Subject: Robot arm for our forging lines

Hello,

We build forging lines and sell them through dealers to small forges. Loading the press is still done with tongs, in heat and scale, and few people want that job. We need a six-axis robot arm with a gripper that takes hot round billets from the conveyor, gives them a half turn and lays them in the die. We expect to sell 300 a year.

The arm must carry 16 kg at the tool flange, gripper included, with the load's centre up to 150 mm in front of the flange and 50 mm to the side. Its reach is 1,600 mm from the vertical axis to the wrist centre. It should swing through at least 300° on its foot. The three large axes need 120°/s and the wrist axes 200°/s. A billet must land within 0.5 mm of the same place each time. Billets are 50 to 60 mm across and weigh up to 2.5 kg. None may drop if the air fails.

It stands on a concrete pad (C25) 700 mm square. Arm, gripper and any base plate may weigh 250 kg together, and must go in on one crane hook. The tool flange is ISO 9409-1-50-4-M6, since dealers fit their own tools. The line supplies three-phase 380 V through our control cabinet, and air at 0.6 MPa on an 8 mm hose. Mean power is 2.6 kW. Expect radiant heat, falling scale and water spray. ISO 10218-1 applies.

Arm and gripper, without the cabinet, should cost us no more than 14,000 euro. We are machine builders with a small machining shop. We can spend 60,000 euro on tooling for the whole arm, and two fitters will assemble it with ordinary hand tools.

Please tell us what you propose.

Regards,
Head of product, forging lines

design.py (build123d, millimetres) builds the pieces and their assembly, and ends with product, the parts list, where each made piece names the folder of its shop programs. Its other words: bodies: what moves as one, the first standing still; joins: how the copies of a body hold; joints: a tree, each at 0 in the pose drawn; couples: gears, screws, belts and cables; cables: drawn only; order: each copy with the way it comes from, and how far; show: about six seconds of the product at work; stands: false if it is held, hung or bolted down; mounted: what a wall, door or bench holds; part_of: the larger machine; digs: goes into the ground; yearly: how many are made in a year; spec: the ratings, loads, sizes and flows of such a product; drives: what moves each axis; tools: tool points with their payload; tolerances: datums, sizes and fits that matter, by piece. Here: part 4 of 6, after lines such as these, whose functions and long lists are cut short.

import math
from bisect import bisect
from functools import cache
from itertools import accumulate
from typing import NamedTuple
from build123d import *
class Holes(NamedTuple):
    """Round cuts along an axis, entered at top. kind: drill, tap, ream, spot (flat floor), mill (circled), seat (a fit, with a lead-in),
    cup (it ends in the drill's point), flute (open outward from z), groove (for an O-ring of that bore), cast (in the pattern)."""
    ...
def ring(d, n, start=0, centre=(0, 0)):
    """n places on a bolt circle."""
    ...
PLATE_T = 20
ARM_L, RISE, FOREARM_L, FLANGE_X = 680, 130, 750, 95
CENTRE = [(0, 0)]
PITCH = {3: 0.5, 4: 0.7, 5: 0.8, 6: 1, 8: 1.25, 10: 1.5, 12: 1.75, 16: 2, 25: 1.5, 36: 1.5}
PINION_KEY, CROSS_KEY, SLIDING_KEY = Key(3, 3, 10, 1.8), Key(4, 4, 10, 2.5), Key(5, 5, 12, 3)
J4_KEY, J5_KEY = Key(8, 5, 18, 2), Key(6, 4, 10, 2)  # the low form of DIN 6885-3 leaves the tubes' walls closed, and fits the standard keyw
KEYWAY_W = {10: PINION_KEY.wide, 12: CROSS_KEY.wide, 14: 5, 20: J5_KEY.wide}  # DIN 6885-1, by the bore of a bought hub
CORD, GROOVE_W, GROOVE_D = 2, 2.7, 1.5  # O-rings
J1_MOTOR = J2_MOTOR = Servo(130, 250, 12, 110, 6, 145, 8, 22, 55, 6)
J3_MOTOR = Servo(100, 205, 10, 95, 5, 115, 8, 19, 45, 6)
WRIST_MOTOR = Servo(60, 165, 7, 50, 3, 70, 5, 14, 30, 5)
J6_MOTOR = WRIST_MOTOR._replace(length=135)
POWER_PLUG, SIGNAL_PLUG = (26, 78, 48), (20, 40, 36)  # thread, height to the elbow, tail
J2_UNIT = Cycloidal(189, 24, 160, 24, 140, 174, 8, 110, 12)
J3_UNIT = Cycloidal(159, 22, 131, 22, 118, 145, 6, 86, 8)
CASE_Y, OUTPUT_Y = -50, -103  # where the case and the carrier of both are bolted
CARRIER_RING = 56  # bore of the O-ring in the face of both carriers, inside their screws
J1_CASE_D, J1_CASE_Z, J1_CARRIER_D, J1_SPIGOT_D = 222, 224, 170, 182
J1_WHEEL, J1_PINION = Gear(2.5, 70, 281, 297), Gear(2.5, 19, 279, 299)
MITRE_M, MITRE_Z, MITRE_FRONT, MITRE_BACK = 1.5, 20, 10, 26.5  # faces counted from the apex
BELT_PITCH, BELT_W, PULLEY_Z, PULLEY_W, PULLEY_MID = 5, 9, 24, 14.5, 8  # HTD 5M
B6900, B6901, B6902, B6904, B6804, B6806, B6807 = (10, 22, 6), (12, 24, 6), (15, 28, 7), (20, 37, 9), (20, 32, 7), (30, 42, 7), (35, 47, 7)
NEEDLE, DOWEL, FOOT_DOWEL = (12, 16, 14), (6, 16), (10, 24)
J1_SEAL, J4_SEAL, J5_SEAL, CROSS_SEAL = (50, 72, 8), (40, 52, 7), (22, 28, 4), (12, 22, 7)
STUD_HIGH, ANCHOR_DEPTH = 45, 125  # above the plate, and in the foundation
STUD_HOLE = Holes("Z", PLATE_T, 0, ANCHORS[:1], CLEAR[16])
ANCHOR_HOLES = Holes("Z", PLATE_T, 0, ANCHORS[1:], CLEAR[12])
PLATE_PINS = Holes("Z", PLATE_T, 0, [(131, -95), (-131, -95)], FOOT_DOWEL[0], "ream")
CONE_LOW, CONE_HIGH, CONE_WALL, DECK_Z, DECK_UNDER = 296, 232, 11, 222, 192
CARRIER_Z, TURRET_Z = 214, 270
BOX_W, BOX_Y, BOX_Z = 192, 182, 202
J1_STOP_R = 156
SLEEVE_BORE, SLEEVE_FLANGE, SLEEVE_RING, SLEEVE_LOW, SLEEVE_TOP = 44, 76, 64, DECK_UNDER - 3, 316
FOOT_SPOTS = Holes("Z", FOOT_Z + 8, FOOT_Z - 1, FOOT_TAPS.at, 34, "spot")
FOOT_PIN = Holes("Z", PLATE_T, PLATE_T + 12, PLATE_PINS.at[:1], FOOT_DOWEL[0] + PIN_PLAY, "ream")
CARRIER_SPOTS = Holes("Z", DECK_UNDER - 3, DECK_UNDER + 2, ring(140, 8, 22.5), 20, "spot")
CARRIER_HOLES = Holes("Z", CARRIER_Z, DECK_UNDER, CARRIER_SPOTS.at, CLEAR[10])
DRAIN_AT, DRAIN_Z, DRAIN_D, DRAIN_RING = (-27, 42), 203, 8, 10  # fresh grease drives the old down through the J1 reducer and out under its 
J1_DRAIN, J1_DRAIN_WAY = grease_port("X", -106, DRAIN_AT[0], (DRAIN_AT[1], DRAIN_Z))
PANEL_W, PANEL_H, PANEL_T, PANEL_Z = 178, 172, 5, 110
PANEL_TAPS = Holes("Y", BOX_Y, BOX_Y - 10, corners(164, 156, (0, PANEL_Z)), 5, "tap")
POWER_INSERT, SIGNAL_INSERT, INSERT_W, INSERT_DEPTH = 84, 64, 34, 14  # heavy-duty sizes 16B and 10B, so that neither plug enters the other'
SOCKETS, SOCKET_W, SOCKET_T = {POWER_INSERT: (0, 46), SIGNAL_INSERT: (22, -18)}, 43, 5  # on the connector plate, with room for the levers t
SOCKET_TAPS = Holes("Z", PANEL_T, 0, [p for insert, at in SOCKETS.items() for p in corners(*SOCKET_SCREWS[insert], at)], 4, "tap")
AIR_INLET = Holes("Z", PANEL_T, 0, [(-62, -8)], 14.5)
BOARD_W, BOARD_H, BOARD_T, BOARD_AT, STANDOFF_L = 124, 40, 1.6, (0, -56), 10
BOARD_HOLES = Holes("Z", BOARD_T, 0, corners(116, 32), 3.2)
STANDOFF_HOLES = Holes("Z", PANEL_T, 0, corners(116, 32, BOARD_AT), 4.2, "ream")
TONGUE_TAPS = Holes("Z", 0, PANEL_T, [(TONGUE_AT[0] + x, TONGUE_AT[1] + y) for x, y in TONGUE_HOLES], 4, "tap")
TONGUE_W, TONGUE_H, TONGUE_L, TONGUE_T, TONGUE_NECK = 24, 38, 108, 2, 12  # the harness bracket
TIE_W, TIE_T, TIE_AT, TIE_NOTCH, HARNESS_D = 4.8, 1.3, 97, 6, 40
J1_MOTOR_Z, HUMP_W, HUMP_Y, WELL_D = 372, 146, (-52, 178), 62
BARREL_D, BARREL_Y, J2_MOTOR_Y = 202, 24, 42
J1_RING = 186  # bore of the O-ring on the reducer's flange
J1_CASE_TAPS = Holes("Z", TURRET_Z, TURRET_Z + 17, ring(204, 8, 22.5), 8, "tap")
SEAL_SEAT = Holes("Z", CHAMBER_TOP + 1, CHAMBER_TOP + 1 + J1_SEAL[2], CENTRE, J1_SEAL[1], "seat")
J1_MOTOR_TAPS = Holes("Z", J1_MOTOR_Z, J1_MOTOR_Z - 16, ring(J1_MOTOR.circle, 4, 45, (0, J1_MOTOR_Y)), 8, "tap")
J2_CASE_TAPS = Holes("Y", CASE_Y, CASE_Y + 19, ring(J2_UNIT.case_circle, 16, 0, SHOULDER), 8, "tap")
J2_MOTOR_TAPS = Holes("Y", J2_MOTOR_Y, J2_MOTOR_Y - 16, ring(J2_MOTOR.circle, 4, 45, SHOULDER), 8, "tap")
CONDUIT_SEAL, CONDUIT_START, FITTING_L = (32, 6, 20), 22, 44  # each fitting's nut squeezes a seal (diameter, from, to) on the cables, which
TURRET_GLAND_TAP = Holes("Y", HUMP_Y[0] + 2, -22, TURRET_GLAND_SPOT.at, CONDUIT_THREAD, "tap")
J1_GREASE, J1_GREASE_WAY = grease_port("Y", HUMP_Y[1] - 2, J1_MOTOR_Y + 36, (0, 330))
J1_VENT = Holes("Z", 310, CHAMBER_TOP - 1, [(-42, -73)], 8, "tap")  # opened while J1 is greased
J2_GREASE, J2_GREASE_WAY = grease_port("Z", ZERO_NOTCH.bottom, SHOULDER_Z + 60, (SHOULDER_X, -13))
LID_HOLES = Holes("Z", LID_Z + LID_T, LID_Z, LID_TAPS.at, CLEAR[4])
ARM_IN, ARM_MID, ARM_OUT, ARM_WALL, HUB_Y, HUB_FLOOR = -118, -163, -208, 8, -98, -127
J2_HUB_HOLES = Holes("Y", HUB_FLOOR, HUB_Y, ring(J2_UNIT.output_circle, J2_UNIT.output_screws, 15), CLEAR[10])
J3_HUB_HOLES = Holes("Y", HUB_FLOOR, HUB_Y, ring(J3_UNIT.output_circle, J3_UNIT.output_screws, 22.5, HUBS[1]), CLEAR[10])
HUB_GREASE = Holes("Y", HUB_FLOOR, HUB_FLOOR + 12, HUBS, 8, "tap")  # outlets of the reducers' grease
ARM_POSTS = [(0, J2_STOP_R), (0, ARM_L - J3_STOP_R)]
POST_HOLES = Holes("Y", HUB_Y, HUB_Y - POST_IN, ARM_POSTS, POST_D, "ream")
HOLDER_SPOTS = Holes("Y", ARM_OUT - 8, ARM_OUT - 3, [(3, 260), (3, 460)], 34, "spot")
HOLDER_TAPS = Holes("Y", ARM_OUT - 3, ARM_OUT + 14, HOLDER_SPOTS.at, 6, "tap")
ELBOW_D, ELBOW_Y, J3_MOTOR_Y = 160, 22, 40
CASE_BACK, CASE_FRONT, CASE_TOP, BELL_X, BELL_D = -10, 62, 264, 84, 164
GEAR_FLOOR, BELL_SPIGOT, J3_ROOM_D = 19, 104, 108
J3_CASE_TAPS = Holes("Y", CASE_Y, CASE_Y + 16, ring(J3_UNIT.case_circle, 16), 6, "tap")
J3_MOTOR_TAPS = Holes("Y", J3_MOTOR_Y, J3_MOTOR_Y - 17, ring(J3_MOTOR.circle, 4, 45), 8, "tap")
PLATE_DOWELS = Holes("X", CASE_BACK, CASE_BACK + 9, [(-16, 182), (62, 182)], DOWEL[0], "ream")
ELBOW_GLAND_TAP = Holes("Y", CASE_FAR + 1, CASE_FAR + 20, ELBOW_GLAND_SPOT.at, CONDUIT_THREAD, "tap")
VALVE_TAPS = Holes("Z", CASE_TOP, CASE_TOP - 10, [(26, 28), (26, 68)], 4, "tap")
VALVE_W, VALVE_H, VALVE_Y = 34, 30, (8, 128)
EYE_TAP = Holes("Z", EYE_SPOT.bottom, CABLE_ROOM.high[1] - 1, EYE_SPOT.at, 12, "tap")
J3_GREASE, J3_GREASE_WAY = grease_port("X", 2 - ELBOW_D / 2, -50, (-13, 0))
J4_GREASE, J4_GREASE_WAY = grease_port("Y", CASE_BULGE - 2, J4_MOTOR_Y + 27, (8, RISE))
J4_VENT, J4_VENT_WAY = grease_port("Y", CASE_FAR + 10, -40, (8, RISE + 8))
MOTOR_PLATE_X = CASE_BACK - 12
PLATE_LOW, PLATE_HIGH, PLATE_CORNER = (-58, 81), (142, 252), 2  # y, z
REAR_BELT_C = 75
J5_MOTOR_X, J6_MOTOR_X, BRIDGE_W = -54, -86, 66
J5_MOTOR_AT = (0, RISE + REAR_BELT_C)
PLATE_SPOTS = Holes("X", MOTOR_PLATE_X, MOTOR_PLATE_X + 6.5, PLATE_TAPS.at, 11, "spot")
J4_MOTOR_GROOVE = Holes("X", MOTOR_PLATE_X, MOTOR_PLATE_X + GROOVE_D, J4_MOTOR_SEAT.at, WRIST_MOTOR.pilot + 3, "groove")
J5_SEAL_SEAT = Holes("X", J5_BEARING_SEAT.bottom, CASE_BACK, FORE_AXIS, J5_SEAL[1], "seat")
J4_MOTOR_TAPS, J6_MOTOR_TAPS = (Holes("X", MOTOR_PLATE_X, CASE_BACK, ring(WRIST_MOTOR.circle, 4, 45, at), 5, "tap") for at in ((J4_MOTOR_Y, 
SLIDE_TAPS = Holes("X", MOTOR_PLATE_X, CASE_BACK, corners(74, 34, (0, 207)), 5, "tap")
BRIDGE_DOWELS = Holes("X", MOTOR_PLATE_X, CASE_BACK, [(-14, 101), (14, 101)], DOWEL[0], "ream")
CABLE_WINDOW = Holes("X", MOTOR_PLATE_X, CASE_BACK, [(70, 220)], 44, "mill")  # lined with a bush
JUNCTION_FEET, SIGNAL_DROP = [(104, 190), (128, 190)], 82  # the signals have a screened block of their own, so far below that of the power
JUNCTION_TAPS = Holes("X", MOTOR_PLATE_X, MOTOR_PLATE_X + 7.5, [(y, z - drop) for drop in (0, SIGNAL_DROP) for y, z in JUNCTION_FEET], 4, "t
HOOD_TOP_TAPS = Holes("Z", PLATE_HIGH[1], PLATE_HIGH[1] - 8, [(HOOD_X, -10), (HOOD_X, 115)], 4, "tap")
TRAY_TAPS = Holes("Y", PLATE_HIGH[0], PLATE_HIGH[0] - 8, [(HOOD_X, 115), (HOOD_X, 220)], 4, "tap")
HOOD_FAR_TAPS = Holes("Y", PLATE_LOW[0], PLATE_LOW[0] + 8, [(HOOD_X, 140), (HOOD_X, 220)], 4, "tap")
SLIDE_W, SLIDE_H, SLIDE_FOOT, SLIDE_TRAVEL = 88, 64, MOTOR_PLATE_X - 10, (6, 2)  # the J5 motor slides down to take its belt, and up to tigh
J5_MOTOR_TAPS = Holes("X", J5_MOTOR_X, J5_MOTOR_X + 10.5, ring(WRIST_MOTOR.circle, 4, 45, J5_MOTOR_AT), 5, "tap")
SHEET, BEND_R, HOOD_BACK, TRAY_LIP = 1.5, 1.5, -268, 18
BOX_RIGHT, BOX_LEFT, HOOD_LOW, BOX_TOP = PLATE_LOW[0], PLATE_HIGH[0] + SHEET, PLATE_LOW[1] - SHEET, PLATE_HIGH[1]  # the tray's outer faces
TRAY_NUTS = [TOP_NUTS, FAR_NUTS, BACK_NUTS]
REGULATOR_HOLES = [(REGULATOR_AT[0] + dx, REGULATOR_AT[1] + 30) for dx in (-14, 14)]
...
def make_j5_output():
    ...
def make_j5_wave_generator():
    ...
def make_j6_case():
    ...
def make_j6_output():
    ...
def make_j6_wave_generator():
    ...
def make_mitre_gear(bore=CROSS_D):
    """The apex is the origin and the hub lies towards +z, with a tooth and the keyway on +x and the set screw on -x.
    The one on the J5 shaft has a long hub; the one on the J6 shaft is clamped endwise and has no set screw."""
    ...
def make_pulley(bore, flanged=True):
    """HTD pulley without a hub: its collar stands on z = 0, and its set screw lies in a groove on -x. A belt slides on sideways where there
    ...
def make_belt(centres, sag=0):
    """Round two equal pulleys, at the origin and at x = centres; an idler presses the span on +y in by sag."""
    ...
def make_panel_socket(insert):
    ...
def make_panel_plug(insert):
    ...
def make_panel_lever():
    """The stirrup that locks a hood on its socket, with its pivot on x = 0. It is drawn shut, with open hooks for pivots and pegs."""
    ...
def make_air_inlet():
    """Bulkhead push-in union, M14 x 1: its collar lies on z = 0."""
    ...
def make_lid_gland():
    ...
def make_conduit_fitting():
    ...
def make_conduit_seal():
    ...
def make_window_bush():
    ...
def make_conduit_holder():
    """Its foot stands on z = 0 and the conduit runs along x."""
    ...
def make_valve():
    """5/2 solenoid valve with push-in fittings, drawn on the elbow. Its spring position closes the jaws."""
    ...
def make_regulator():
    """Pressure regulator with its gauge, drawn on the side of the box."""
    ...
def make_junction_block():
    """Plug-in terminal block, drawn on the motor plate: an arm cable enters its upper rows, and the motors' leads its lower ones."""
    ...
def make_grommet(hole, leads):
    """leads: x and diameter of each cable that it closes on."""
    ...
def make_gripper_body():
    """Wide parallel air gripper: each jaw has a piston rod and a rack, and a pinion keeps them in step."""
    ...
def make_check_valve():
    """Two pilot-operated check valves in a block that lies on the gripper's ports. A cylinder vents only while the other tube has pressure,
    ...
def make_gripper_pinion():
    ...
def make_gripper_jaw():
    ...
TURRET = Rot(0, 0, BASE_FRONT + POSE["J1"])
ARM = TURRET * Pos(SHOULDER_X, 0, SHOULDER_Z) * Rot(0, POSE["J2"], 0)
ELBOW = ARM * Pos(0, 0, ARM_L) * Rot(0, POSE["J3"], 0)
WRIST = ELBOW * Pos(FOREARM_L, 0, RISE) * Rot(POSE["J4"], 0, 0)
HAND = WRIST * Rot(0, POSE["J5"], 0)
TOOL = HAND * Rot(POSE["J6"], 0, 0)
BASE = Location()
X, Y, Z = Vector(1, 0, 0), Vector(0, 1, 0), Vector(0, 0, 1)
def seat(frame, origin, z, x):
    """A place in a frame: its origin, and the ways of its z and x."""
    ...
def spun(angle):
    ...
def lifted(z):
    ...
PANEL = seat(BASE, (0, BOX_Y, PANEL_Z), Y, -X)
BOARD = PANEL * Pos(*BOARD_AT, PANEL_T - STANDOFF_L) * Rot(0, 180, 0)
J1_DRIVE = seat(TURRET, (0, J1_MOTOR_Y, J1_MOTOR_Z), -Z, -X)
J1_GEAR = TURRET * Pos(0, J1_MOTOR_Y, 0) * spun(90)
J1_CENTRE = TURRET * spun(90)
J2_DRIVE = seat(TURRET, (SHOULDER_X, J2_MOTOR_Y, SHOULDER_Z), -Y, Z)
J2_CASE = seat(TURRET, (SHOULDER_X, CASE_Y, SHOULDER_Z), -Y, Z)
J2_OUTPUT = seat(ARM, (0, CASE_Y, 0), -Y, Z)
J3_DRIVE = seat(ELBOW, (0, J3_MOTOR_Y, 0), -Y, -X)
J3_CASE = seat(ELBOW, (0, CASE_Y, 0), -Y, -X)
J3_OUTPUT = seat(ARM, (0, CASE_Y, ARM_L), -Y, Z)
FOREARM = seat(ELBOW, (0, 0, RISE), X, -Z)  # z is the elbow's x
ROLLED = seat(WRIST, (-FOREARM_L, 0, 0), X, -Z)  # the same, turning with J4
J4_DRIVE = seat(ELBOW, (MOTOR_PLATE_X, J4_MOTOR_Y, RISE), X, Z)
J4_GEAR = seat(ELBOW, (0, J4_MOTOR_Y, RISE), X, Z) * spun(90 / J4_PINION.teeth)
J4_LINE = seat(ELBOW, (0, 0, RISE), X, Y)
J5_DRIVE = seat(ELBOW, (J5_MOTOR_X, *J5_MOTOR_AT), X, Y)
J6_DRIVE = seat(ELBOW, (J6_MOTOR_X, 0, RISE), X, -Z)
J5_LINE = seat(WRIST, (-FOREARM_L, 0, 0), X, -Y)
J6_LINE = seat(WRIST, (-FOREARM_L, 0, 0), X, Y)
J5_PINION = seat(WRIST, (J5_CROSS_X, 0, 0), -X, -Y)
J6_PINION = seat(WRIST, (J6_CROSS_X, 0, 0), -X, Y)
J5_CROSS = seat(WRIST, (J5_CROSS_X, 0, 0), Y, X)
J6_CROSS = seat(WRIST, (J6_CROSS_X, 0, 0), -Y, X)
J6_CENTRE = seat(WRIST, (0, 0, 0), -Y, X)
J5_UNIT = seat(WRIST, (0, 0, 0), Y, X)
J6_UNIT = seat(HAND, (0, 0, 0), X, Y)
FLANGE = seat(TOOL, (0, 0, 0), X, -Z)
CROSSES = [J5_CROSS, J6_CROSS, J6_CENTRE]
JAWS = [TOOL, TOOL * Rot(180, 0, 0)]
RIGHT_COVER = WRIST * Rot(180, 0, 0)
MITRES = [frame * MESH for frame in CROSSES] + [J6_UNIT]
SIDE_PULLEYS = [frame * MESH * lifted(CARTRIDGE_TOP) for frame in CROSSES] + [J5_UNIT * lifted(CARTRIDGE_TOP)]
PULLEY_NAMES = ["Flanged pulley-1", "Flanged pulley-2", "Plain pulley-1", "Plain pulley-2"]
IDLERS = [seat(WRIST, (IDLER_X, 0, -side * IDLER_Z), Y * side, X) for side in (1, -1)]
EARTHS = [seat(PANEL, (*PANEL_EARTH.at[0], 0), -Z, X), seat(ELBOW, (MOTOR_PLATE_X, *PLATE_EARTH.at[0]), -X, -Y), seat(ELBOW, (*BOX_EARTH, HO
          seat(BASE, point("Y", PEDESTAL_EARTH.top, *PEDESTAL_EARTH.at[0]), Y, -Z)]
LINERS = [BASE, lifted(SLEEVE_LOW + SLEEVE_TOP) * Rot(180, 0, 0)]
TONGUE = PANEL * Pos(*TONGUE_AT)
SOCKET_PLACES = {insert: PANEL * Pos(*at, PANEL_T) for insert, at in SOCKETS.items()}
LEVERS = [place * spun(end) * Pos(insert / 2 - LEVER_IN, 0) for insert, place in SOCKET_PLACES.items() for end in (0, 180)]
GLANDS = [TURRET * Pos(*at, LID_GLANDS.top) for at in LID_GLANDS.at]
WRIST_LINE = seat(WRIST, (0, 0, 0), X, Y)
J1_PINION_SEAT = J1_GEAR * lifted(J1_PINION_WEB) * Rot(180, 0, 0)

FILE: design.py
# The air tubes and the switches' lead hang in a loop, taped together: body, place and direction at each wrap
LOOP = [("elbow", (468, 10, -14), (1, 0, -1.4)), ("elbow", (545, 10, -78), (1, 0, -0.3)), ("wrist", (-92, 10, -201), (1, 0, 0.3)), ("wrist", (11, 8, -132), (1, 0, 1.2))]
WRAP_D, WRAP_W = 14, 8
AIR_TIE = seat(ELBOW, (AIR_TIE_X, 0, RISE), X, Y) * spun(AIR_TIE_TURN)
LOOP_TIES = [seat(ELBOW if name == "elbow" else WRIST, at, along, Y) for name, at, along in LOOP]
TUBE_PULLEY = J5_LINE * lifted(MOTOR_PLATE_X) * Rot(180, 0, 0)
MOTOR_PULLEY = seat(ELBOW, (MOTOR_PLATE_X, *J5_MOTOR_AT), -X, Y)

CROSS_BEARINGS = [frame * lifted(a) for frame in CROSSES for a in (MITRE_BACK, CARTRIDGE_TOP - B6901[2])]
POSTS = [Pos(0, J1_STOP_R, DECK_Z)] + [seat(ARM, (x, POST_HOLES.top, z), Y, X) for x, z in ARM_POSTS]
HOLDERS = [seat(ARM, (x, HOLDER_SPOTS.bottom, z), -Y, Z) for x, z in HOLDER_SPOTS.at]
FITTINGS = [seat(frame, point("Y", tap.top, *tap.at[0]), -Y, X) for frame, tap in ((TURRET, TURRET_GLAND_TAP), (ELBOW, ELBOW_GLAND_TAP))]
CONDUIT_SEALS = [FITTINGS[0], FITTINGS[1] * lifted(sum(CONDUIT_SEAL[1:])) * Rot(180, 0, 0)]


def plug_place(drive, motor, which, tail):
    return seat(drive, (motor.side / 2 + 3, 0, sockets(motor)[which]), X, tail)


POWER_PLUGS = [plug_place(J1_DRIVE, J1_MOTOR, 0, Z), plug_place(J2_DRIVE, J2_MOTOR, 0, Z)]
SIGNAL_PLUGS = [plug_place(J1_DRIVE, J1_MOTOR, 1, Y), plug_place(J2_DRIVE, J2_MOTOR, 1, Y)]

# hub, its frame, z of the screw and radius at its tip
SET_SCREWS = [
    ("J4 pinion-1", J4_GEAR, J4_PINION_SCREW.at[0][1], WRIST_MOTOR.shaft / 2),
    ("J4 wheel-1", J4_LINE, J4_WHEEL_SCREW.at[0][1], 15), ("Tube mitre gear-1", J5_PINION, TUBE_MITRE_SCREW, 9.5), ("Tube pulley-1", TUBE_PULLEY, PULLEY_MID, 9.5),
    ("Motor pulley-1", MOTOR_PULLEY, PULLEY_MID, WRIST_MOTOR.shaft / 2),
    ("J6 coupling-1", J6_LINE, COUPLING_SCREW.at[0][1], J6_MOTOR.shaft / 2),
    *[(f"Mitre gear-{k}", frame, MITRE_SCREW, 5) for k, frame in enumerate(MITRES, 1)],
    *[(name, frame, PULLEY_MID, 5) for name, frame in zip(PULLEY_NAMES, SIDE_PULLEYS)]]
SET_SCREW_PLACES = [seat(frame, (-tip - 6, 0, z), -X, Z) for _, frame, z, tip in SET_SCREWS]
# hub: its key, the frame of its shaft, and the key's seat
HUB_KEYS = {"Tube pulley-1": ("J5 key-1", J5_LINE, J5_KEY_SEATS[0]), "Tube mitre gear-1": ("J5 key-2", J5_LINE, J5_KEY_SEATS[1]),
            "J6 mitre pinion-1": ("Pinion key-1", J6_LINE, J6_KEY_SEATS[1]),
            **{f"Mitre gear-{k}": (f"Cross key-{k}", frame, CROSS_KEY_SEATS[0]) for k, frame in enumerate(MITRES, 1)},
            **{name: (f"Cross key-{k}", frame, CROSS_KEY_SEATS[1]) for k, (name, frame) in enumerate(zip(PULLEY_NAMES, MITRES[:3] + [J5_UNIT]), 5)}}


def key_place(frame, cut):
    return frame * Pos(cut.bottom, 0, (cut.low[1] + cut.high[1]) / 2)


def keys(name, size):
    return [key_place(frame, cut) * make_key(size) for copy, frame, cut in HUB_KEYS.values() if copy.startswith(name)]


def mouths(frames, holes, level=None):
    """A place at each hole, at that level, with z pointing out."""
    return [frame * Plane(point(holes.axis, holes.top if level is None else level, *p), z_dir=outward(holes)).location
            for frame in (frames if isinstance(frames, list) else [frames]) for p in holes.at]


def input_screw(case, motor, motor_y):
    return [case * lifted(input_gear_span(motor, motor_y)[1])]


HOOD_WASHERS = mouths(ELBOW, HOOD_TOP_TAPS, BOX_TOP + SHEET)  # their teeth bite through the powder, and earth the hood
CLINCH_NUTS = [place * Rot(180, 0, 0) for holes in TRAY_NUTS for place in mouths(ELBOW, holes, holes.bottom)]
# name: (body, thread, length, places of the heads)
SCREWS = {
    "J1 wheel screw": ("J1 centre", 5, 16, mouths(J1_CENTRE, J1_WHEEL_HOLES)),
    "J1 pinion screw": ("J1 rotor", 6, 25, [J1_PINION_SEAT * lifted(LARGE_M6[-1])]),
    "Lid screw": ("turret", 4, 12, mouths(TURRET, LID_HOLES)),
    "J1 case screw": ("turret", 8, 50, mouths(TURRET, J1_CASE_TAPS, J1_CASE_Z + 10)),
    "J1 carrier screw": ("base", 10, 35, mouths(BASE, CARRIER_SPOTS, CARRIER_SPOTS.bottom)),
    "Socket screw": ("base", 4, 10, mouths(PANEL, SOCKET_TAPS, PANEL_T + SOCKET_T)),
    "Board screw": ("base", 3, 8, mouths(BOARD, BOARD_HOLES)),
    "Harness screw": ("base", 4, 6, mouths(PANEL, TONGUE_TAPS, -TONGUE_T)),
    "Panel earth screw": ("base", 4, 8, [EARTHS[0] * lifted(EARTH_STACK)]),
    "Pedestal earth screw": ("base", 4, 10, [EARTHS[3] * lifted(EARTH_STACK)]),
    "Plate earth screw": ("elbow", 4, 8, [EARTHS[1] * lifted(EARTH_STACK)]),
    "Box earth screw": ("elbow", 4, 10, [seat(ELBOW, (*BOX_EARTH, HOOD_LOW), -Z, X)]),
    "Panel screw": ("base", 5, 12, mouths(BASE, PANEL_TAPS, BOX_Y + PANEL_T)),
    "J1 motor screw": ("turret", 8, 25, mouths(TURRET, J1_MOTOR_TAPS, J1_MOTOR_Z + J1_MOTOR.flange)),
    "J2 motor screw": ("turret", 8, 25, mouths(TURRET, J2_MOTOR_TAPS, J2_MOTOR_Y + J2_MOTOR.flange)),
    "J2 case screw": ("turret", 8, 40, mouths(TURRET, J2_CASE_TAPS, CASE_Y - J2_UNIT.thick)),
    "J2 gear screw": ("J2 rotor", 6, 55, input_screw(J2_CASE, J2_MOTOR, J2_MOTOR_Y)),
    "J2 hub screw": ("lower arm", 10, 40, mouths(ARM, J2_HUB_HOLES, HUB_FLOOR - WASHER_M10[-1])),
    "J3 hub screw": ("lower arm", 10, 40, mouths(ARM, J3_HUB_HOLES, HUB_FLOOR - WASHER_M10[-1])),
    "Holder screw": ("lower arm", 6, 20, mouths(ARM, HOLDER_TAPS, HOLDER_TAPS.top - 8)),
    "J3 case screw": ("elbow", 6, 35, mouths(ELBOW, J3_CASE_TAPS, CASE_Y - J3_UNIT.thick)),
    "J3 motor screw": ("elbow", 8, 25, mouths(ELBOW, J3_MOTOR_TAPS, J3_MOTOR_Y + J3_MOTOR.flange)),
    "J3 gear screw": ("J3 rotor", 6, 55, input_screw(J3_CASE, J3_MOTOR, J3_MOTOR_Y)),
    "Bell screw": ("elbow", 8, 45, mouths(FOREARM, BELL_HOLES)),
    "Rear tube screw": ("elbow", 6, 30, mouths(FOREARM, BELL_TUBE_HOLES)),
    "Front tube screw": ("elbow", 6, 30, mouths(FOREARM, FLARE_TUBE_HOLES)),
    "J4 case screw": ("elbow", 4, 45, mouths(FOREARM, FLARE_HOLES)),
    "J4 carrier screw": ("wrist", 6, 70, mouths(ROLLED, J4_BOLTS)),
    "Motor plate screw": ("elbow", 6, 20, mouths(ELBOW, PLATE_SPOTS, PLATE_SPOTS.bottom)),
    "J4 motor screw": ("elbow", 5, 16, mouths(ELBOW, J4_MOTOR_TAPS, MOTOR_PLATE_X - WRIST_MOTOR.flange)),
    "J5 motor screw": ("elbow", 5, 16, mouths(ELBOW, J5_MOTOR_TAPS, J5_MOTOR_X - WRIST_MOTOR.flange)),
    "Slide screw": ("elbow", 5, 20, mouths(ELBOW, SLIDE_TAPS, SLIDE_FOOT - WASHER_M5[-1])),
    "J6 motor screw": ("elbow", 5, 80, mouths(ELBOW, J6_MOTOR_TAPS, J6_MOTOR_X - J6_MOTOR.flange)),
    "Junction screw": ("elbow", 4, 10, mouths(ELBOW, JUNCTION_TAPS, MOTOR_PLATE_X - 4)),
    "Tray screw": ("elbow", 4, 8, mouths(ELBOW, TRAY_TAPS, BOX_LEFT)),
    "Hood screw": ("elbow", 4, 8, [place * lifted(TOOTHED_M4[-1]) for place in HOOD_WASHERS]
                   + [place * lifted(SHEET) for holes in (HOOD_FAR_TAPS, *TRAY_NUTS) for place in mouths(ELBOW, holes)]),
    "Regulator screw": ("elbow", 4, 10, mouths(ELBOW, Holes("Y", BOX_LEFT + 3, PLATE_HIGH[0], REGULATOR_HOLES, 4))),
    "Valve screw": ("elbow", 4, 35, mouths(ELBOW, VALVE_TAPS, CASE_TOP + VALVE_H - 4)),
    "Cartridge screw": ("wrist", 4, 12, mouths(CROSSES, CARTRIDGE_HOLES)),
    "Bearing cap screw": ("wrist", 4, 16, mouths(WRIST_LINE, END_CAP_HOLES)),
    "J6 shaft screw": ("J6 shaft", 4, 10, [WRIST_LINE * lifted(FORK_END + LARGE_M4[-1])]),
    "J5 case screw": ("wrist", 4, 12, mouths(WRIST, J5_TAPS, CARTRIDGE_TOP)),
    "Left cover screw": ("wrist", 4, 30, mouths(WRIST, NEAR_COVER_TAPS, COVER_Y - 4)),
    "Right cover screw": ("wrist", 4, 30, mouths(WRIST, FAR_COVER_TAPS, 4 - COVER_Y)),
    "Hand screw": ("hand", 5, 20, mouths(HAND, HAND_HOLES)),
    "J6 case screw": ("hand", 4, 16, mouths(HAND, J6_TAPS, J6_FLANGE_X)),
    "Flange screw": ("flange", 4, 12, mouths(FLANGE, FLANGE_HOLES)),
    "Adapter screw": ("flange", 6, 16, mouths(FLANGE, ADAPTER_HOLES)),
    "Gripper screw": ("flange", 8, 65, mouths(FLANGE, ADAPTER_TAPS, GRIPPER_END)),
    "Check valve screw": ("flange", 4, 25, mouths(TOOL, LOCK_TAPS, LOCK_TAPS.top - LOCK_H)),
    "Bracket screw": ("jaws", 6, 16, mouths(JAWS, BRACKET_HOLES, BRACKET_SPOTS.bottom)),
    "Finger screw": ("jaws", 6, 35, mouths(JAWS, FINGER_HOLES)),
    "Tip screw": ("jaws", 6, 25, mouths(JAWS, TIP_HOLES)),
}
FOOT_BOLTS = mouths(BASE, FOOT_SPOTS, FOOT_SPOTS.bottom)
ANCHOR = Pos(*STUD_HOLE.at[0], PLATE_T)
GREASE_PORTS = [(TURRET, J1_GREASE), (TURRET, J1_VENT), (TURRET, J2_GREASE), (ARM, HUB_GREASE), (ELBOW, J3_GREASE), (ELBOW, J4_GREASE), (ELBOW, J4_VENT),
                (FOREARM, FLARE_GREASE), (WRIST, J4_OUTLET), (WRIST, WRIST_GREASE), (WRIST, WRIST_VENT), *[(HAND, port) for port, _ in HAND_PORTS],
                (BASE, J1_DRAIN)]  # each gear room has an inlet, and an outlet on its far side
GREASE_PLUGS = [place for frame, port in GREASE_PORTS for place in mouths(frame, port)]
HUB_WASHERS = mouths(ARM, J2_HUB_HOLES) + mouths(ARM, J3_HUB_HOLES)
IDLER_WASHERS = mouths(IDLERS, ECCENTRIC_HOLE)  # each reaches over the inner ring, and keeps the bearing on its eccentric
# body, the copy that they are pressed into, its frame and its holes; each dowel stands half out
DOWELLED = [("elbow", "Elbow housing-1", ELBOW, PLATE_DOWELS), ("elbow", "Motor plate-1", ELBOW, BRIDGE_DOWELS), ("flange", "Tool flange-1", FLANGE, ISO_PIN),
            ("wrist", "Wrist housing-1", WRIST, WRIST_DOWEL), ("hand", "Hand housing-1", HAND, HAND_DOWEL), ("flange", "Gripper adapter-1", FLANGE, ADAPTER_DOWELS),
            *[(name, f"{piece}-{k}", jaw, holes) for k, (name, jaw) in enumerate(zip(("left jaw", "right jaw"), JAWS), 1)
              for piece, holes in (("Gripper jaw", BRACKET_PINS._replace(top=JAW_OUT, bottom=JAW_IN)), ("Finger bracket", BRACKET_DOWELS))]]
DOWELS = [(name, host, place * lifted(-DOWEL[1] / 2)) for name, host, frame, holes in DOWELLED for place in mouths(frame, holes)]
SUNK = 2 * GROOVE_D  # by which the bore of a ring in a spigot's groove is less than the spigot
# name: (body, bore, places)
O_RINGS = {
    "Sleeve O-ring": ("base", SLEEVE_RING, [lifted(CARRIER_Z - GROOVE_D / 2)]),
    "Drain O-ring": ("base", DRAIN_RING, [Pos(*DRAIN_AT, CARRIER_Z - GROOVE_D / 2)]),
    "J1 case O-ring": ("turret", J1_RING, [lifted(TURRET_Z + GROOVE_D / 2)]),
    "Main motor O-ring": ("turret", J1_MOTOR.pilot, [drive * lifted(GROOVE_D / 2) for drive in (J1_DRIVE, J2_DRIVE)]),
    "J2 case O-ring": ("turret", J2_UNIT.spigot - SUNK, [J2_CASE * lifted(-6)]),
    "Carrier O-ring": ("lower arm", CARRIER_RING, [output * lifted(CASE_Y - OUTPUT_Y - GROOVE_D / 2) for output in (J2_OUTPUT, J3_OUTPUT)]),
    "J3 case O-ring": ("elbow", J3_UNIT.spigot - SUNK, [J3_CASE * lifted(-6)]),
    "J3 motor O-ring": ("elbow", J3_MOTOR.pilot, [J3_DRIVE * lifted(GROOVE_D / 2)]),
    "J4 motor O-ring": ("elbow", J4_MOTOR_GROOVE.d, [J4_DRIVE * lifted(GROOVE_D / 2)]),
    "J4 case O-ring": ("elbow", J4_BODY_D - SUNK, [FOREARM * lifted(J4_X - 5)]),
    "J4 shaft O-ring": ("J4 shaft", J4_NOSE_RING, [J4_LINE * lifted(J4_NOSE_RING_X)]),
    "J4 carrier O-ring": ("wrist", WRIST_BACK_GROOVE.d, [WRIST_LINE * lifted(WRIST_SEAT + GROOVE_D / 2)]),
    "Cartridge O-ring": ("wrist", CARTRIDGE_D - SUNK, [frame * lifted(CARTRIDGE_GROOVE) for frame in CROSSES]),
    "J6 case O-ring": ("hand", J6_BODY_D - 2 * CORD, [J6_UNIT * lifted(J6_BACK - GROOVE_D / 2)]),
}


def screws(name):
    _, d, length, places = SCREWS[name]
    return [place * make_cap_screw(d, length) for place in places]


def o_rings(name):
    return [place * make_o_ring(O_RINGS[name][1]) for place in O_RINGS[name][2]]


def at_each(places, piece):
    return [place * piece for place in places]


if __name__ == "__main__":
    assembly = Compound(children=[
        BASE * make_floor_plate(),  # Floor plate-1
        ANCHOR * lifted(STUD_HIGH) * make_ring(0, 16, -STUD_HIGH - PLATE_T, 0),  # Anchor stud-1
        ANCHOR * make_ring(17, 30, 0, 3),  # Anchor washer-1
        ANCHOR * lifted(3) * make_nut(16, 24, 14.8),  # Anchor nut-1
        *at_each(mouths(BASE, ANCHOR_HOLES), make_anchor_screw()),  # Anchor screw
        *at_each(mouths(BASE, PLATE_PINS, FOOT_PIN.bottom - 2 - FOOT_DOWEL[1]), make_dowel(FOOT_DOWEL)),  # Foot dowel
        BASE * make_pedestal(),  # Pedestal-1
        *at_each(FOOT_BOLTS, make_ring(17, 30, 0, 3)),  # Foot washer
        *at_each([place * lifted(3) for place in FOOT_BOLTS], make_foot_bolt()),  # Foot bolt
        BASE * make_cable_sleeve(),  # Cable sleeve-1
        *at_each(LINERS, make_sleeve_liner()),  # Sleeve liner
        PANEL * make_connector_plate(),  # Connector plate-1
        SOCKET_PLACES[POWER_INSERT] * make_panel_socket(POWER_INSERT),  # Panel socket-1
        SOCKET_PLACES[POWER_INSERT] * make_panel_plug(POWER_INSERT),  # Panel plug-1
        SOCKET_PLACES[SIGNAL_INSERT] * make_panel_socket(SIGNAL_INSERT),  # Signal socket-1
        SOCKET_PLACES[SIGNAL_INSERT] * make_panel_plug(SIGNAL_INSERT),  # Signal plug-1
        *at_each(LEVERS, make_panel_lever()),  # Panel lever
        PANEL * Pos(*AIR_INLET.at[0], PANEL_T) * make_air_inlet(),  # Air inlet-1
        PANEL * Pos(*AIR_INLET.at[0], -4) * make_nut(14, 17, 4),  # Air inlet nut-1
        *at_each([PANEL * Pos(*at, PANEL_T) * Rot(180, 0, 0) for at in STANDOFF_HOLES.at], make_ring(3, 4.2, 0, STANDOFF_L)),  # Standoff
        BOARD * make_battery_board(),  # Battery board-1
        TONGUE * make_harness_bracket(),  # Harness bracket-1
        TONGUE * Pos(0, TONGUE_T + HARNESS_D / 2, -TIE_AT) * make_cable_tie(HARNESS_D, TONGUE_NECK / 2, TONGUE_T + HARNESS_D / 2),  # Harness tie-1
        *at_each(EARTHS + HOOD_WASHERS, make_ring(*TOOTHED_M4)),  # Earth washer
        *at_each([place * lifted(TOOTHED_M4[-1]) for place in EARTHS], make_earth_lug()),  # Earth lug
        *at_each([place * lifted(TOOTHED_M4[-1] + LUG_T) for place in EARTHS], make_ring(*SPRING_M4)),  # Lock washer
        *at_each(POSTS[:2], make_stop_post()),  # Stop post
        *at_each(POSTS[:2], make_stop_buffer()),  # Stop buffer
        POSTS[2] * make_j3_stop_post(),  # J3 stop post-1
        POSTS[2] * make_j3_stop_buffer(),  # J3 stop buffer-1
        BASE * make_j1_carrier(),  # J1 reducer carrier-1
        TURRET * make_j1_case(),  # J1 reducer case-1
        J1_CENTRE * make_j1_centre_shaft(),  # J1 reducer centre shaft-1
        J1_CENTRE * make_j1_wheel(),  # J1 wheel-1
        J1_GEAR * make_j1_pinion(),  # J1 pinion-1
        J1_PINION_SEAT * make_ring(*LARGE_M6),  # J1 pinion washer-1
        TURRET * make_turret(),  # Turret-1
        TURRET * make_well_lid(),  # Well lid-1
        *at_each(GLANDS, make_lid_gland()),  # Lid gland
        lifted(SEAL_SEAT.bottom) * Rot(180, 0, 0) * make_lip_seal(J1_SEAL),  # J1 lip seal-1
        J1_DRIVE * make_motor_case(J1_MOTOR),  # J1 motor-1
        J1_GEAR * lifted(J1_MOTOR_Z) * Rot(180, 0, 0) * make_motor_rotor(J1_MOTOR),  # J1 rotor-1
        J2_DRIVE * make_motor_case(J2_MOTOR),  # J2 motor-1
        J2_DRIVE * make_motor_rotor(J2_MOTOR),  # J2 rotor-1
        J2_CASE * make_cycloidal_case(J2_UNIT),  # J2 reducer case-1
        J2_OUTPUT * make_cycloidal_carrier(J2_UNIT),  # J2 reducer carrier-1
        J2_CASE * make_cycloidal_input(J2_MOTOR, J2_MOTOR_Y),  # J2 reducer input gear-1
        *at_each(POWER_PLUGS, make_motor_plug(POWER_PLUG)),  # Power plug
        *at_each(SIGNAL_PLUGS, make_motor_plug(SIGNAL_PLUG)),  # Encoder plug
        ARM * make_lower_arm(),  # Lower arm-1
        *at_each(HUB_WASHERS, make_ring(*WASHER_M10)),  # Hub washer
        *at_each(HOLDERS, make_conduit_holder()),  # Conduit holder
        *at_each(FITTINGS, make_conduit_fitting()),  # Conduit fitting
        *at_each(CONDUIT_SEALS, make_conduit_seal()),  # Conduit seal
        ELBOW * make_elbow_housing(),  # Elbow housing-1

        mouths(ELBOW, EYE_TAP)[0] * make_screw_plug(EYE_TAP.d),  # Lifting point plug-1
        J3_DRIVE * make_motor_case(J3_MOTOR),  # J3 motor-1
        J3_DRIVE * make_motor_rotor(J3_MOTOR),  # J3 rotor-1
        J3_CASE * make_cycloidal_case(J3_UNIT),  # J3 reducer case-1
        J3_OUTPUT * make_cycloidal_carrier(J3_UNIT),  # J3 reducer carrier-1
        J3_CASE * make_cycloidal_input(J3_MOTOR, J3_MOTOR_Y),  # J3 reducer input gear-1
        ELBOW * make_motor_plate(),  # Motor plate-1
        seat(ELBOW, (MOTOR_PLATE_X, *CABLE_WINDOW.at[0]), X, Y) * make_window_bush(),  # Window bush-1
        ELBOW * make_motor_bridge(),  # Motor bridge-1
        ELBOW * make_motor_slide(),  # Motor slide-1
        ELBOW * make_junction_block(),  # Junction block-1
        ELBOW * lifted(-SIGNAL_DROP) * make_junction_block(),  # Signal block-1
        ELBOW * make_box_hood(),  # Box hood-1
        ELBOW * make_box_tray(),  # Box tray-1
        *at_each(CLINCH_NUTS, make_clinch_nut()),  # Tray nut
        ELBOW * Pos(*LEAD_HOLE, HOOD_LOW) * make_grommet(LEAD_HOLE_D, J3_LEADS),  # Lead grommet-1
        ELBOW * Pos(*AIR_HOLE, HOOD_LOW) * make_grommet(AIR_HOLE_D, [(0, AIR_D)]),  # Air grommet-1
        seat(ELBOW, point("Y", PLATE_HIGH[0], *SIDE_HOLE), Y, Z) * make_grommet(SIDE_HOLE_D, SIDE_LEADS),  # Side grommet-1
        EARTHS[2] * lifted(EARTH_STACK) * make_nut(4, 7, 3.2),  # Box earth nut-1
        ELBOW * make_valve(),  # Air valve-1
        ELBOW * make_regulator(),  # Air regulator-1
        *at_each([seat(ELBOW, point("Y", PLATE_HIGH[0], *at), -Y, X) for at in REGULATOR_HOLES], make_nut(4, 7, 3.2)),  # Regulator nut
        J4_DRIVE * make_motor_case(WRIST_MOTOR),  # J4 motor-1
        J4_GEAR * lifted(MOTOR_PLATE_X) * make_motor_rotor(WRIST_MOTOR),  # J4 rotor-1
        J5_DRIVE * make_motor_case(WRIST_MOTOR),  # J5 motor-1
        J5_DRIVE * make_motor_rotor(WRIST_MOTOR),  # J5 rotor-1
        *at_each(mouths(ELBOW, SLIDE_TAPS, SLIDE_FOOT), make_ring(*WASHER_M5)),  # J5 motor washer
        J6_DRIVE * make_motor_case(J6_MOTOR),  # J6 motor-1
        J6_LINE * lifted(J6_MOTOR_X) * make_motor_rotor(J6_MOTOR),  # J6 rotor-1
        J4_GEAR * make_j4_pinion(),  # J4 pinion-1
        J4_LINE * make_j4_wheel(),  # J4 wheel-1
        J4_LINE * make_j4_shaft(),  # J4 shaft-1
        *at_each([key_place(J4_LINE, cut) for cut in J4_KEY_SEATS], make_key(J4_KEY)),  # J4 key
        *keys("J5 key", J5_KEY),  # J5 key
        *keys("Cross key", CROSS_KEY),  # Cross key
        *keys("Pinion key", PINION_KEY),  # Pinion key
        key_place(J6_LINE, J6_KEY_SEATS[0]) * make_key(SLIDING_KEY),  # Coupling key-1
        FOREARM * lifted(FLARE_FLOOR - J4_SEAL[2]) * make_lip_seal(J4_SEAL),  # J4 lip seal-1
        FOREARM * lifted(J5_SEAL_SEAT.top) * make_lip_seal(J5_SEAL),  # J5 lip seal-1
        J4_LINE * lifted(GEAR_FLOOR + 1) * make_inner_ring(B6806),  # J4 shaft bearing inner ring-1
        J4_LINE * lifted(GEAR_FLOOR + 1) * make_outer_ring(B6806),  # J4 shaft bearing outer ring-1
        J5_LINE * make_j5_shaft(),  # J5 shaft-1
        J5_LINE * lifted(MOTOR_PLATE_X) * make_inner_ring(B6804),  # J5 rear bearing inner ring-1
        J5_LINE * lifted(MOTOR_PLATE_X) * make_outer_ring(B6804),  # J5 rear bearing outer ring-1
        J5_LINE * lifted(J5_SHOULDER) * make_inner_ring(B6904),  # J5 front bearing inner ring-1
        J5_LINE * lifted(J5_SHOULDER) * make_outer_ring(B6904),  # J5 front bearing outer ring-1
        J5_LINE * lifted(J5_SHAFT_END - NEEDLE[2]) * make_ring(NEEDLE[0] + 0.04, NEEDLE[1], 0, NEEDLE[2]),  # Needle bearing-1
        TUBE_PULLEY * make_pulley(20),  # Tube pulley-1
        MOTOR_PULLEY * make_pulley(WRIST_MOTOR.shaft, flanged=False),  # Motor pulley-1
        seat(ELBOW, (MOTOR_PLATE_X - PULLEY_MID, 0, RISE), X, Z) * make_belt(REAR_BELT_C),  # J5 motor belt-1
        J6_LINE * make_j6_shaft(),  # J6 shaft-1
        J6_LINE * make_j6_coupling(),  # J6 coupling-1
        J6_PINION * make_mitre_gear(B6900[0]),  # J6 mitre pinion-1
        WRIST_LINE * make_mesh_spacer(),  # Mesh spacer-1
        WRIST_LINE * lifted(END_SEAT.bottom) * make_inner_ring(B6900),  # J6 front bearing inner ring-1
        WRIST_LINE * lifted(END_SEAT.bottom) * make_outer_ring(B6900),  # J6 front bearing outer ring-1
        WRIST_LINE * lifted(FORK_END) * make_ring(*LARGE_M4),  # J6 shaft washer-1
        WRIST_LINE * make_bearing_cap(),  # Bearing cap-1
        FOREARM * make_forearm_bell(),  # Forearm bell-1
        FOREARM * make_forearm_tube(),  # Forearm tube-1
        AIR_TIE * make_cable_tie(TUBE_D, AIR_D - 1, TUBE_D / 2 + AIR_D),  # Air tube tie-1
        FOREARM * make_forearm_flare(),  # Forearm flare-1
        FOREARM * make_j4_cap(),  # J4 cap-1
        FOREARM * make_j4_case(),  # J4 reducer case-1
        ROLLED * make_j4_carrier(),  # J4 reducer carrier-1
        J4_LINE * make_j4_input(),  # J4 reducer input shaft-1
        WRIST * make_wrist_housing(),  # Wrist housing-1
        WRIST_LINE * make_bearing_spacer(),  # Bearing spacer-1
        J5_PINION * make_mitre_gear(20),  # Tube mitre gear-1
        *at_each(MITRES, make_mitre_gear()),  # Mitre gear
        *at_each(CROSSES, make_cartridge()),  # Cartridge
        *at_each([frame * lifted(CROSS_SEAL_Z + CROSS_SEAL[2]) * Rot(180, 0, 0) for frame in CROSSES], make_lip_seal(CROSS_SEAL)),  # Cross lip seal
        *at_each(mouths(WRIST, KEY_HOLES), make_ring(0, KEY_HOLES.d + 0.3, -8, 0)),  # Key hole plug
        *at_each(MITRES[:3], make_cross_shaft()),  # Cross shaft
        *at_each(CROSS_BEARINGS, make_inner_ring(B6901)),  # Cross bearing inner ring
        *at_each(CROSS_BEARINGS, make_outer_ring(B6901)),  # Cross bearing outer ring
        *at_each(SIDE_PULLEYS[:2], make_pulley(CROSS_D)),  # Flanged pulley
        *at_each(SIDE_PULLEYS[2:], make_pulley(CROSS_D, flanged=False)),  # Plain pulley
        *at_each(IDLERS, make_idler_eccentric()),  # Idler eccentric
        *at_each([place * lifted(IDLER_Y) for place in IDLERS], make_inner_ring(B6902)),  # Idler inner ring
        *at_each([place * lifted(IDLER_Y) for place in IDLERS], make_outer_ring(B6902)),  # Idler outer ring
        *at_each(IDLER_WASHERS, make_ring(*LARGE_M4)),  # Idler washer
        *at_each([place * lifted(LARGE_M4[-1]) for place in IDLER_WASHERS], make_idler_screw()),  # Idler screw
        J5_CROSS * lifted(CARTRIDGE_TOP + PULLEY_MID) * make_belt(-J5_CROSS_X, IDLER_SAG),  # J5 wrist belt-1
        J6_CROSS * lifted(CARTRIDGE_TOP + PULLEY_MID) * make_belt(-J6_CROSS_X, IDLER_SAG),  # J6 wrist belt-1
        WRIST * make_left_cover(),  # Left wrist cover-1
        RIGHT_COVER * make_right_cover(),  # Right wrist cover-1
        J5_UNIT * make_j5_case(),  # J5 reducer case-1
        seat(HAND, (0, 0, 0), Y, X) * make_j5_output(),  # J5 reducer output-1
        J5_UNIT * make_j5_wave_generator(),  # J5 reducer wave generator-1
        J6_CENTRE * lifted(-HAND_BEARING_SEAT.bottom) * make_inner_ring(B6807),  # Hand bearing inner ring-1
        J6_CENTRE * lifted(-HAND_BEARING_SEAT.bottom) * make_outer_ring(B6807),  # Hand bearing outer ring-1
        HAND * make_hand_housing(),  # Hand housing-1
        J6_UNIT * make_j6_case(),  # J6 reducer case-1
        FLANGE * make_j6_output(),  # J6 reducer output-1
        J6_UNIT * make_j6_wave_generator(),  # J6 reducer wave generator-1
        FLANGE * make_tool_flange(),  # Tool flange-1
        FLANGE * make_gripper_adapter(),  # Gripper adapter-1
        TOOL * make_gripper_body(),  # Gripper body-1
        TOOL * make_gripper_pinion(),  # Gripper pinion-1
        TOOL * make_check_valve(),  # Check valve-1
        *at_each(JAWS, make_gripper_jaw()),  # Gripper jaw
        *at_each(JAWS, make_finger_bracket()),  # Finger bracket
        *at_each(JAWS, make_heat_barrier()),  # Heat barrier
        *at_each(JAWS, make_finger()),  # Finger
        *at_each(JAWS, make_finger_tip()),  # Finger tip
        *at_each(SET_SCREW_PLACES, make_set_screw()),  # Set screw
        *at_each(GREASE_PLUGS, make_screw_plug(J1_GREASE.d)),  # Grease plug
        *at_each([place for _, _, place in DOWELS], make_dowel()),  # Dowel
        *o_rings("Sleeve O-ring"),  # Sleeve O-ring
        *o_rings("Drain O-ring"),  # Drain O-ring
        *o_rings("J1 case O-ring"),  # J1 case O-ring
        *o_rings("Main motor O-ring"),  # Main motor O-ring
        *o_rings("J2 case O-ring"),  # J2 case O-ring
        *o_rings("Carrier O-ring"),  # Carrier O-ring
        *o_rings("J3 case O-ring"),  # J3 case O-ring
        *o_rings("J3 motor O-ring"),  # J3 motor O-ring
        *o_rings("J4 motor O-ring"),  # J4 motor O-ring
        *o_rings("J4 case O-ring"),  # J4 case O-ring
        *o_rings("J4 shaft O-ring"),  # J4 shaft O-ring
        *o_rings("J4 carrier O-ring"),  # J4 carrier O-ring
        *o_rings("Cartridge O-ring"),  # Cartridge O-ring
        *o_rings("J6 case O-ring"),  # J6 case O-ring
        *screws("J1 wheel screw"),  # J1 wheel screw
        *screws("J1 pinion screw"),  # J1 pinion screw
        *screws("J1 case screw"),  # J1 case screw
        *screws("J1 carrier screw"),  # J1 carrier screw
        *screws("Socket screw"),  # Socket screw
        *screws("Board screw"),  # Board screw
        *screws("Harness screw"),  # Harness screw
        *screws("Panel earth screw"),  # Panel earth screw
        *screws("Pedestal earth screw"),  # Pedestal earth screw
        *screws("Plate earth screw"),  # Plate earth screw
        *screws("Box earth screw"),  # Box earth screw
        *screws("Panel screw"),  # Panel screw
        *screws("J1 motor screw"),  # J1 motor screw
        *screws("Lid screw"),  # Lid screw
        *screws("J2 motor screw"),  # J2 motor screw
        *screws("J2 case screw"),  # J2 case screw
        *screws("J2 gear screw"),  # J2 gear screw
        *screws("J2 hub screw"),  # J2 hub screw
        *screws("J3 hub screw"),  # J3 hub screw
        *screws("Holder screw"),  # Holder screw
        *screws("J3 case screw"),  # J3 case screw
        *screws("J3 motor screw"),  # J3 motor screw
        *screws("J3 gear screw"),  # J3 gear screw
        *screws("Bell screw"),  # Bell screw
        *screws("Rear tube screw"),  # Rear tube screw
        *screws("Front tube screw"),  # Front tube screw
        *screws("J4 case screw"),  # J4 case screw
        *screws("J4 carrier screw"),  # J4 carrier screw
        *screws("Motor plate screw"),  # Motor plate screw
        *screws("J4 motor screw"),  # J4 motor screw
        *screws("J5 motor screw"),  # J5 motor screw
        *screws("Slide screw"),  # Slide screw
        *screws("J6 motor screw"),  # J6 motor screw
        *screws("Junction screw"),  # Junction screw
        *screws("Tray screw"),  # Tray screw
        *screws("Hood screw"),  # Hood screw
        *screws("Regulator screw"),  # Regulator screw
        *screws("Valve screw"),  # Valve screw
        *screws("Cartridge screw"),  # Cartridge screw
        *screws("J6 shaft screw"),  # J6 shaft screw
        *screws("Bearing cap screw"),  # Bearing cap screw
        *screws("J5 case screw"),  # J5 case screw
        *screws("Left cover screw"),  # Left cover screw
        *screws("Right cover screw"),  # Right cover screw
        *screws("Hand screw"),  # Hand screw
        *screws("J6 case screw"),  # J6 case screw
        *screws("Flange screw"),  # Flange screw
        *screws("Adapter screw"),  # Adapter screw
        *screws("Gripper screw"),  # Gripper screw
        *screws("Check valve screw"),  # Check valve screw
        *screws("Bracket screw"),  # Bracket screw
        *screws("Finger screw"),  # Finger screw
        *screws("Tip screw"),  # Tip screw
    ])


# ================================================================ the product
YELLOW, GREY, BLACK = "#e08a12 paint", "#2c2e34 paint", "#151517 paint"


def made(folder, material, finish, **more):
    return {"folder": folder, "material": material, "finish": finish, **more}


def bought(name, grams, finish="bright steel", material="alloy steel", **more):
    return {"bought": name, "grams": grams, "finish": finish, "material": material, **more}


def thread(d, start, end, male=False, pitch=None):
    return {"male": male, "d": d, "pitch": pitch or PITCH[d], "from": list(start), "to": list(end)}


def tapped(d, at, start, end, axis="Z"):
    return [thread(d, point(axis, start, *p), point(axis, end, *p)) for p in at]


def motor(axis, m, name, grams):
    """The two pieces of a servo motor."""
    name = f"AC servo motor {name}, 17-bit absolute encoder, with key and shaft seal"
    plugs = (POWER_PLUG, SIGNAL_PLUG) if m.side > 100 else ()
    return {f"{axis} motor": bought(name, 0.75 * grams, BLACK, "aluminium, iron and copper",
                                    threads=[thread(plug[0], (m.side / 2 + 3, 0, z), (m.side / 2 + 15, 0, z), True, 1.5) for z, plug in zip(sockets(m), plugs)]),
            f"{axis} rotor": bought(name, 0.25 * grams, threads=tapped(6, CENTRE, m.reach, m.reach - 18) if m.side >= 100 else [])}


def bearing(name, sold_as, grams=None):
    return {f"{name} {part} ring": bought(sold_as, grams * share, material="bearing steel") if grams else {"bought": sold_as} for part, share in (("inner", 0.35), ("outer", 0.65))}


def belt(centres):
    length = 2 * centres + PULLEY_Z * BELT_PITCH
    return bought(f"timing belt HTD 5M, 5 mm pitch, 9 wide, {length} long", round(0.031 * length), "black rubber", "rubber")


def pulley(bore, flanges):
    return bought(f"timing pulley HTD 5M, 24 teeth, 9 mm belt, {flanges} flanges, bore {bore} with keyway {KEYWAY_W[bore]}", 30, "aluminium", "aluminium", threads=tapped(4, [(0, PULLEY_MID)], -16, -bore / 2, "X"))


def mitre(bore, grams, hub=0, screw=0):
    return bought(f"mitre bevel gear, module 1.5, 20 teeth, hardened and lapped, bore {bore} with keyway {KEYWAY_W[bore]}", grams, "blackened steel",
                  threads=tapped(4, [(0, screw)], -hub / 2, -bore / 2, "X") if screw else [])


def lip_seal(size, grams):
    return bought("rotary shaft seal {} x {} x {}, type A, nbr".format(*size), grams, "black rubber", "rubber")


def parallel_key(size):
    form = "DIN6885" if size.wide == size.high else "DIN6885-3"
    return bought(f"parallel key {form} A {size.wide} x {size.high} x {size.long}", round(0.0075 * size.wide * size.high * size.long, 1), material="steel C45")


J1_NAME = "hollow two-stage cycloidal reducer 50C, 32.54 to 1, 490 N m, with main bearings for 1764 N m"
J2_NAME = "two-stage cycloidal reducer 80N, 121 to 1, 784 N m, with main bearings for 2156 N m"
J3_NAME = "two-stage cycloidal reducer 42N, 121 to 1, 412 N m, with main bearings for 1660 N m"
J4_NAME = "hollow cycloidal reducer 115, 34 to 1, 110 N m, with crossed roller bearing, input bore 30 with keyway 8 and sealing groove"
J5_NAME = "strain wave reducer, flat unit 25, 80 to 1, 63 N m, with crossed roller bearing"
J6_NAME = "strain wave reducer, unit 17, 50 to 1, 16 N m, with crossed roller bearing"
GRIPPER_NAME = "wide parallel air gripper, twin cylinder bore 32, stroke 25 mm a jaw, rack and pinion, 6 bar, with two 24 V magnetic jaw sensors"
FITTING_NAME = "conduit fitting M36 x 1.5 for corrugated conduit 36, with strain relief gland and its slit seal for cables 15, 11 and 6"
UNLOCKED = ("Socket screw", "Board screw", "Panel screw", "Hood screw", "Left cover screw", "Right cover screw",
            "Panel earth screw", "Pedestal earth screw", "Plate earth screw", "Box earth screw")  # the earth screws have toothed and spring washers instead of thread lock
LOCKS = dict.fromkeys(UNLOCKED, "") | {"Tip screw": " with thread lock, ceramic, for 1000 C"}  # the tips run too hot for the common kind
# Cap screws are class 12.9. Those of the reducers are tightened to: M4 3.5, M5 7, M6 12, M8 30, M10 60 N m.
PIECES = {
    "Floor plate": made("floor_plate", "mild steel S235", "zinc steel"),
    "Pedestal": made("pedestal", "ductile iron", GREY),
    "Cable sleeve": made("cable_sleeve", "steel C45", "bright steel"),
    "Sleeve liner": made("sleeve_liner", "acetal (POM)", "black plastic"),
    "Connector plate": made("connector_plate", "mild steel S235", GREY),
    "Harness bracket": made("harness_bracket", "steel DC01", "zinc steel"),
    "Battery board": made("battery_board", "FR4", "green"),
    "Stop post": made("stop_post", "structural steel S355", "blackened steel"),
    "Stop buffer": made("stop_buffer", "TPU", "#c87818 plastic"),
    "J3 stop post": made("j3_stop_post", "structural steel S355", "blackened steel"),
    "J3 stop buffer": made("j3_stop_buffer", "TPU", "#c87818 plastic"),
    "J1 wheel": made("j1_wheel", "case-hardening steel 16MnCr5", "bright steel"),
    "J1 pinion": made("j1_pinion", "case-hardening steel 16MnCr5", "bright steel"),
    "Turret": made("turret", "ductile iron", YELLOW),
    "Well lid": made("well_lid", "mild steel S235", BLACK),
    "Lower arm": made("lower_arm", "aluminium A356", YELLOW),
    "Elbow housing": made("elbow_housing", "aluminium A356", YELLOW),
    "Motor plate": made("motor_plate", "aluminium 6061-T6", BLACK),
    "Motor bridge": made("motor_bridge", "aluminium 6061-T6", "aluminium"),
    "Motor slide": made("motor_slide", "aluminium 6061-T6", "aluminium"),
    "Box hood": made("box_hood", "steel DC01", BLACK),
    "Box tray": made("box_tray", "steel DC01", BLACK),
    "J4 pinion": made("j4_pinion", "case-hardening steel 16MnCr5", "bright steel"),
    "J4 wheel": made("j4_wheel", "case-hardening steel 16MnCr5", "bright steel"),
    "J4 shaft": made("j4_shaft", "steel C45", "bright steel"),
    "J5 shaft": made("j5_shaft", "steel C45", "bright steel"),
    "J6 shaft": made("j6_shaft", "steel C45", "bright steel"),
    "J6 coupling": made("j6_coupling", "steel C45", "bright steel"),
    "Forearm bell": made("forearm_bell", "aluminium 6061-T6", YELLOW),
    "Forearm tube": made("forearm_tube", "aluminium 6061-T6", YELLOW),
    "Forearm flare": made("forearm_flare", "aluminium 6061-T6", YELLOW),
    "J4 cap": made("j4_cap", "aluminium 6061-T6", YELLOW),
    "Wrist housing": made("wrist_housing", "aluminium A356", YELLOW),
    "Bearing spacer": made("bearing_spacer", "aluminium 6061-T6", "aluminium"),
    "Mesh spacer": made("mesh_spacer", "steel C45", "bright steel"),
    "Bearing cap": made("bearing_cap", "aluminium 6061-T6", YELLOW),
    "Cartridge": made("cartridge", "steel C45", "bright steel"),
    "Cross shaft": made("cross_shaft", "steel C45", "bright steel"),
    "Idler eccentric": made("idler_eccentric", "steel C45", "bright steel"),
    "Left wrist cover": made("left_cover", "aluminium A356", YELLOW),
    "Right wrist cover": made("right_cover", "aluminium A356", YELLOW),
    "Hand housing": made("hand_housing", "aluminium A356", YELLOW),
    "Tool flange": made("tool_flange", "steel C45", "blackened steel"),
    "Gripper adapter": made("gripper_adapter", "aluminium 6061-T6", "aluminium"),
    "Finger bracket": made("finger_bracket", "aluminium 6061-T6", "aluminium"),
    "Heat barrier": made("heat_barrier", "stainless steel 304", "stainless steel"),
    "Finger": made("finger", "stainless steel 420", "stainless steel"),
    "Finger tip": made("finger_tip", "stainless steel 420", "stainless steel"),
    **motor("J1", J1_MOTOR, "1.5 kW, 7.16 N m, 2000 to 3000 rpm, 24 V brake 12 N m", 9500),
    **motor("J2", J2_MOTOR, "2 kW, 9.55 N m, 2000 to 3000 rpm, 24 V brake 12 N m", 10500),
    **motor("J3", J3_MOTOR, "1 kW, 3.18 N m, 3000 rpm, 24 V brake 6 N m", 5200),
    **motor("J4", WRIST_MOTOR, "400 W, 1.27 N m, 3000 rpm, 24 V brake 1.5 N m", 1900),
    **motor("J5", WRIST_MOTOR, "400 W, 1.27 N m, 3000 rpm, 24 V brake 1.5 N m", 1900),
    **motor("J6", J6_MOTOR, "200 W, 0.64 N m, 3000 rpm, 24 V brake 1.5 N m", 1450),
    "J1 reducer case": bought(J1_NAME, 5200, GREY),
    "J1 reducer carrier": bought(J1_NAME, 7600, threads=tapped(10, CARRIER_HOLES.at, CARRIER_Z, CARRIER_Z + 20)),
    "J1 reducer centre shaft": bought(J1_NAME, 1800, threads=tapped(5, J1_WHEEL_HOLES.at, J1_WHEEL.low, J1_WHEEL.low - 12)),
    "J2 reducer case": bought(J2_NAME, 2800, BLACK),
    "J2 reducer carrier": bought(J2_NAME, 6500, "blackened steel", threads=tapped(10, output_holes(J2_UNIT), CASE_Y - OUTPUT_Y, CASE_Y - OUTPUT_Y - 20)),
    "J2 reducer input gear": bought(J2_NAME, 450),
    "J3 reducer case": bought(J3_NAME, 1800, BLACK),
    "J3 reducer carrier": bought(J3_NAME, 4500, "blackened steel", threads=tapped(10, output_holes(J3_UNIT), CASE_Y - OUTPUT_Y, CASE_Y - OUTPUT_Y - 20)),
    "J3 reducer input gear": bought(J3_NAME, 450),
    "J4 reducer case": bought(J4_NAME, 750), "J4 reducer carrier": bought(J4_NAME, 1200), "J4 reducer input shaft": bought(J4_NAME, 350),
    "J5 reducer case": bought(J5_NAME, 600), "J5 reducer wave generator": bought(J5_NAME, 230),
    "J5 reducer output": bought(J5_NAME, 400, threads=tapped(5, ring(J5_OUTPUT_CIRCLE, 6), J5_OUTPUT_Y, J5_OUTPUT_Y + 11)),
    "J6 reducer case": bought(J6_NAME, 420, "blackened steel"), "J6 reducer wave generator": bought(J6_NAME, 150),
    "J6 reducer output": bought(J6_NAME, 200, threads=tapped(4, FLANGE_HOLES.at, J6_OUTPUT_X, J6_OUTPUT_X - 9)),
    "Gripper body": bought(GRIPPER_NAME, 900, "aluminium", "aluminium", threads=tapped(4, LOCK_TAPS.at, LOCK_TAPS.top, LOCK_TAPS.bottom)),
    "Check valve": bought("double pilot-operated check valve for air, flanged, with push-in fittings 6, 10 bar", 80, "#2c2e34 paint", "aluminium"),
    "Gripper pinion": bought(GRIPPER_NAME, 20),
    "Gripper jaw": bought(GRIPPER_NAME, 340, "aluminium", "aluminium and steel", threads=tapped(6, BRACKET_HOLES.at, JAW_OUT, JAW_IN + 2, "Y")),
    **bearing("J4 shaft bearing", "ball bearing 6806-2RS, 30 x 42 x 7", 26), **bearing("J5 rear bearing", "ball bearing 6804-2RS, 20 x 32 x 7", 18),
    **bearing("J5 front bearing", "ball bearing 6904-2RS, 20 x 37 x 9", 37), **bearing("Cross bearing", "ball bearing 6901-2RS, 12 x 24 x 6", 11),
    **bearing("Hand bearing", "ball bearing 6807-2RS, 35 x 47 x 7", 29), **bearing("Idler", "ball bearing 6902-2RS, 15 x 28 x 7", 16),
    **bearing("J6 front bearing", "ball bearing 6900-2RS, 10 x 22 x 6", 10),
    "Needle bearing": bought("drawn cup needle bearing HK1214-2RS, 12 x 16 x 14, sealed", 8, material="bearing steel"),
    "Mitre gear": mitre(CROSS_D, 45, MITRE_HUB, MITRE_SCREW), "Tube mitre gear": mitre(20, 110, TUBE_MITRE_HUB, TUBE_MITRE_SCREW), "J6 mitre pinion": mitre(B6900[0], 48),
    "Flanged pulley": pulley(CROSS_D, "two"), "Plain pulley": pulley(CROSS_D, "no"), "Motor pulley": pulley(WRIST_MOTOR.shaft, "no"), "Tube pulley": pulley(20, "two"),
    "J5 motor belt": belt(REAR_BELT_C), "J5 wrist belt": belt(-J5_CROSS_X), "J6 wrist belt": belt(-J6_CROSS_X),
    "J4 key": parallel_key(J4_KEY), "J5 key": parallel_key(J5_KEY), "Cross key": parallel_key(CROSS_KEY),
    "Pinion key": parallel_key(PINION_KEY), "Coupling key": parallel_key(SLIDING_KEY),
    "J1 lip seal": lip_seal(J1_SEAL, 22), "J4 lip seal": lip_seal(J4_SEAL, 10), "J5 lip seal": lip_seal(J5_SEAL, 2), "Cross lip seal": lip_seal(CROSS_SEAL, 3),
    "Panel socket": bought("heavy-duty connector size 16B, bulkhead housing with keyed insert, 32 poles and earth, 500 V 16 A", 230, "#8c8f92 paint", "aluminium"),
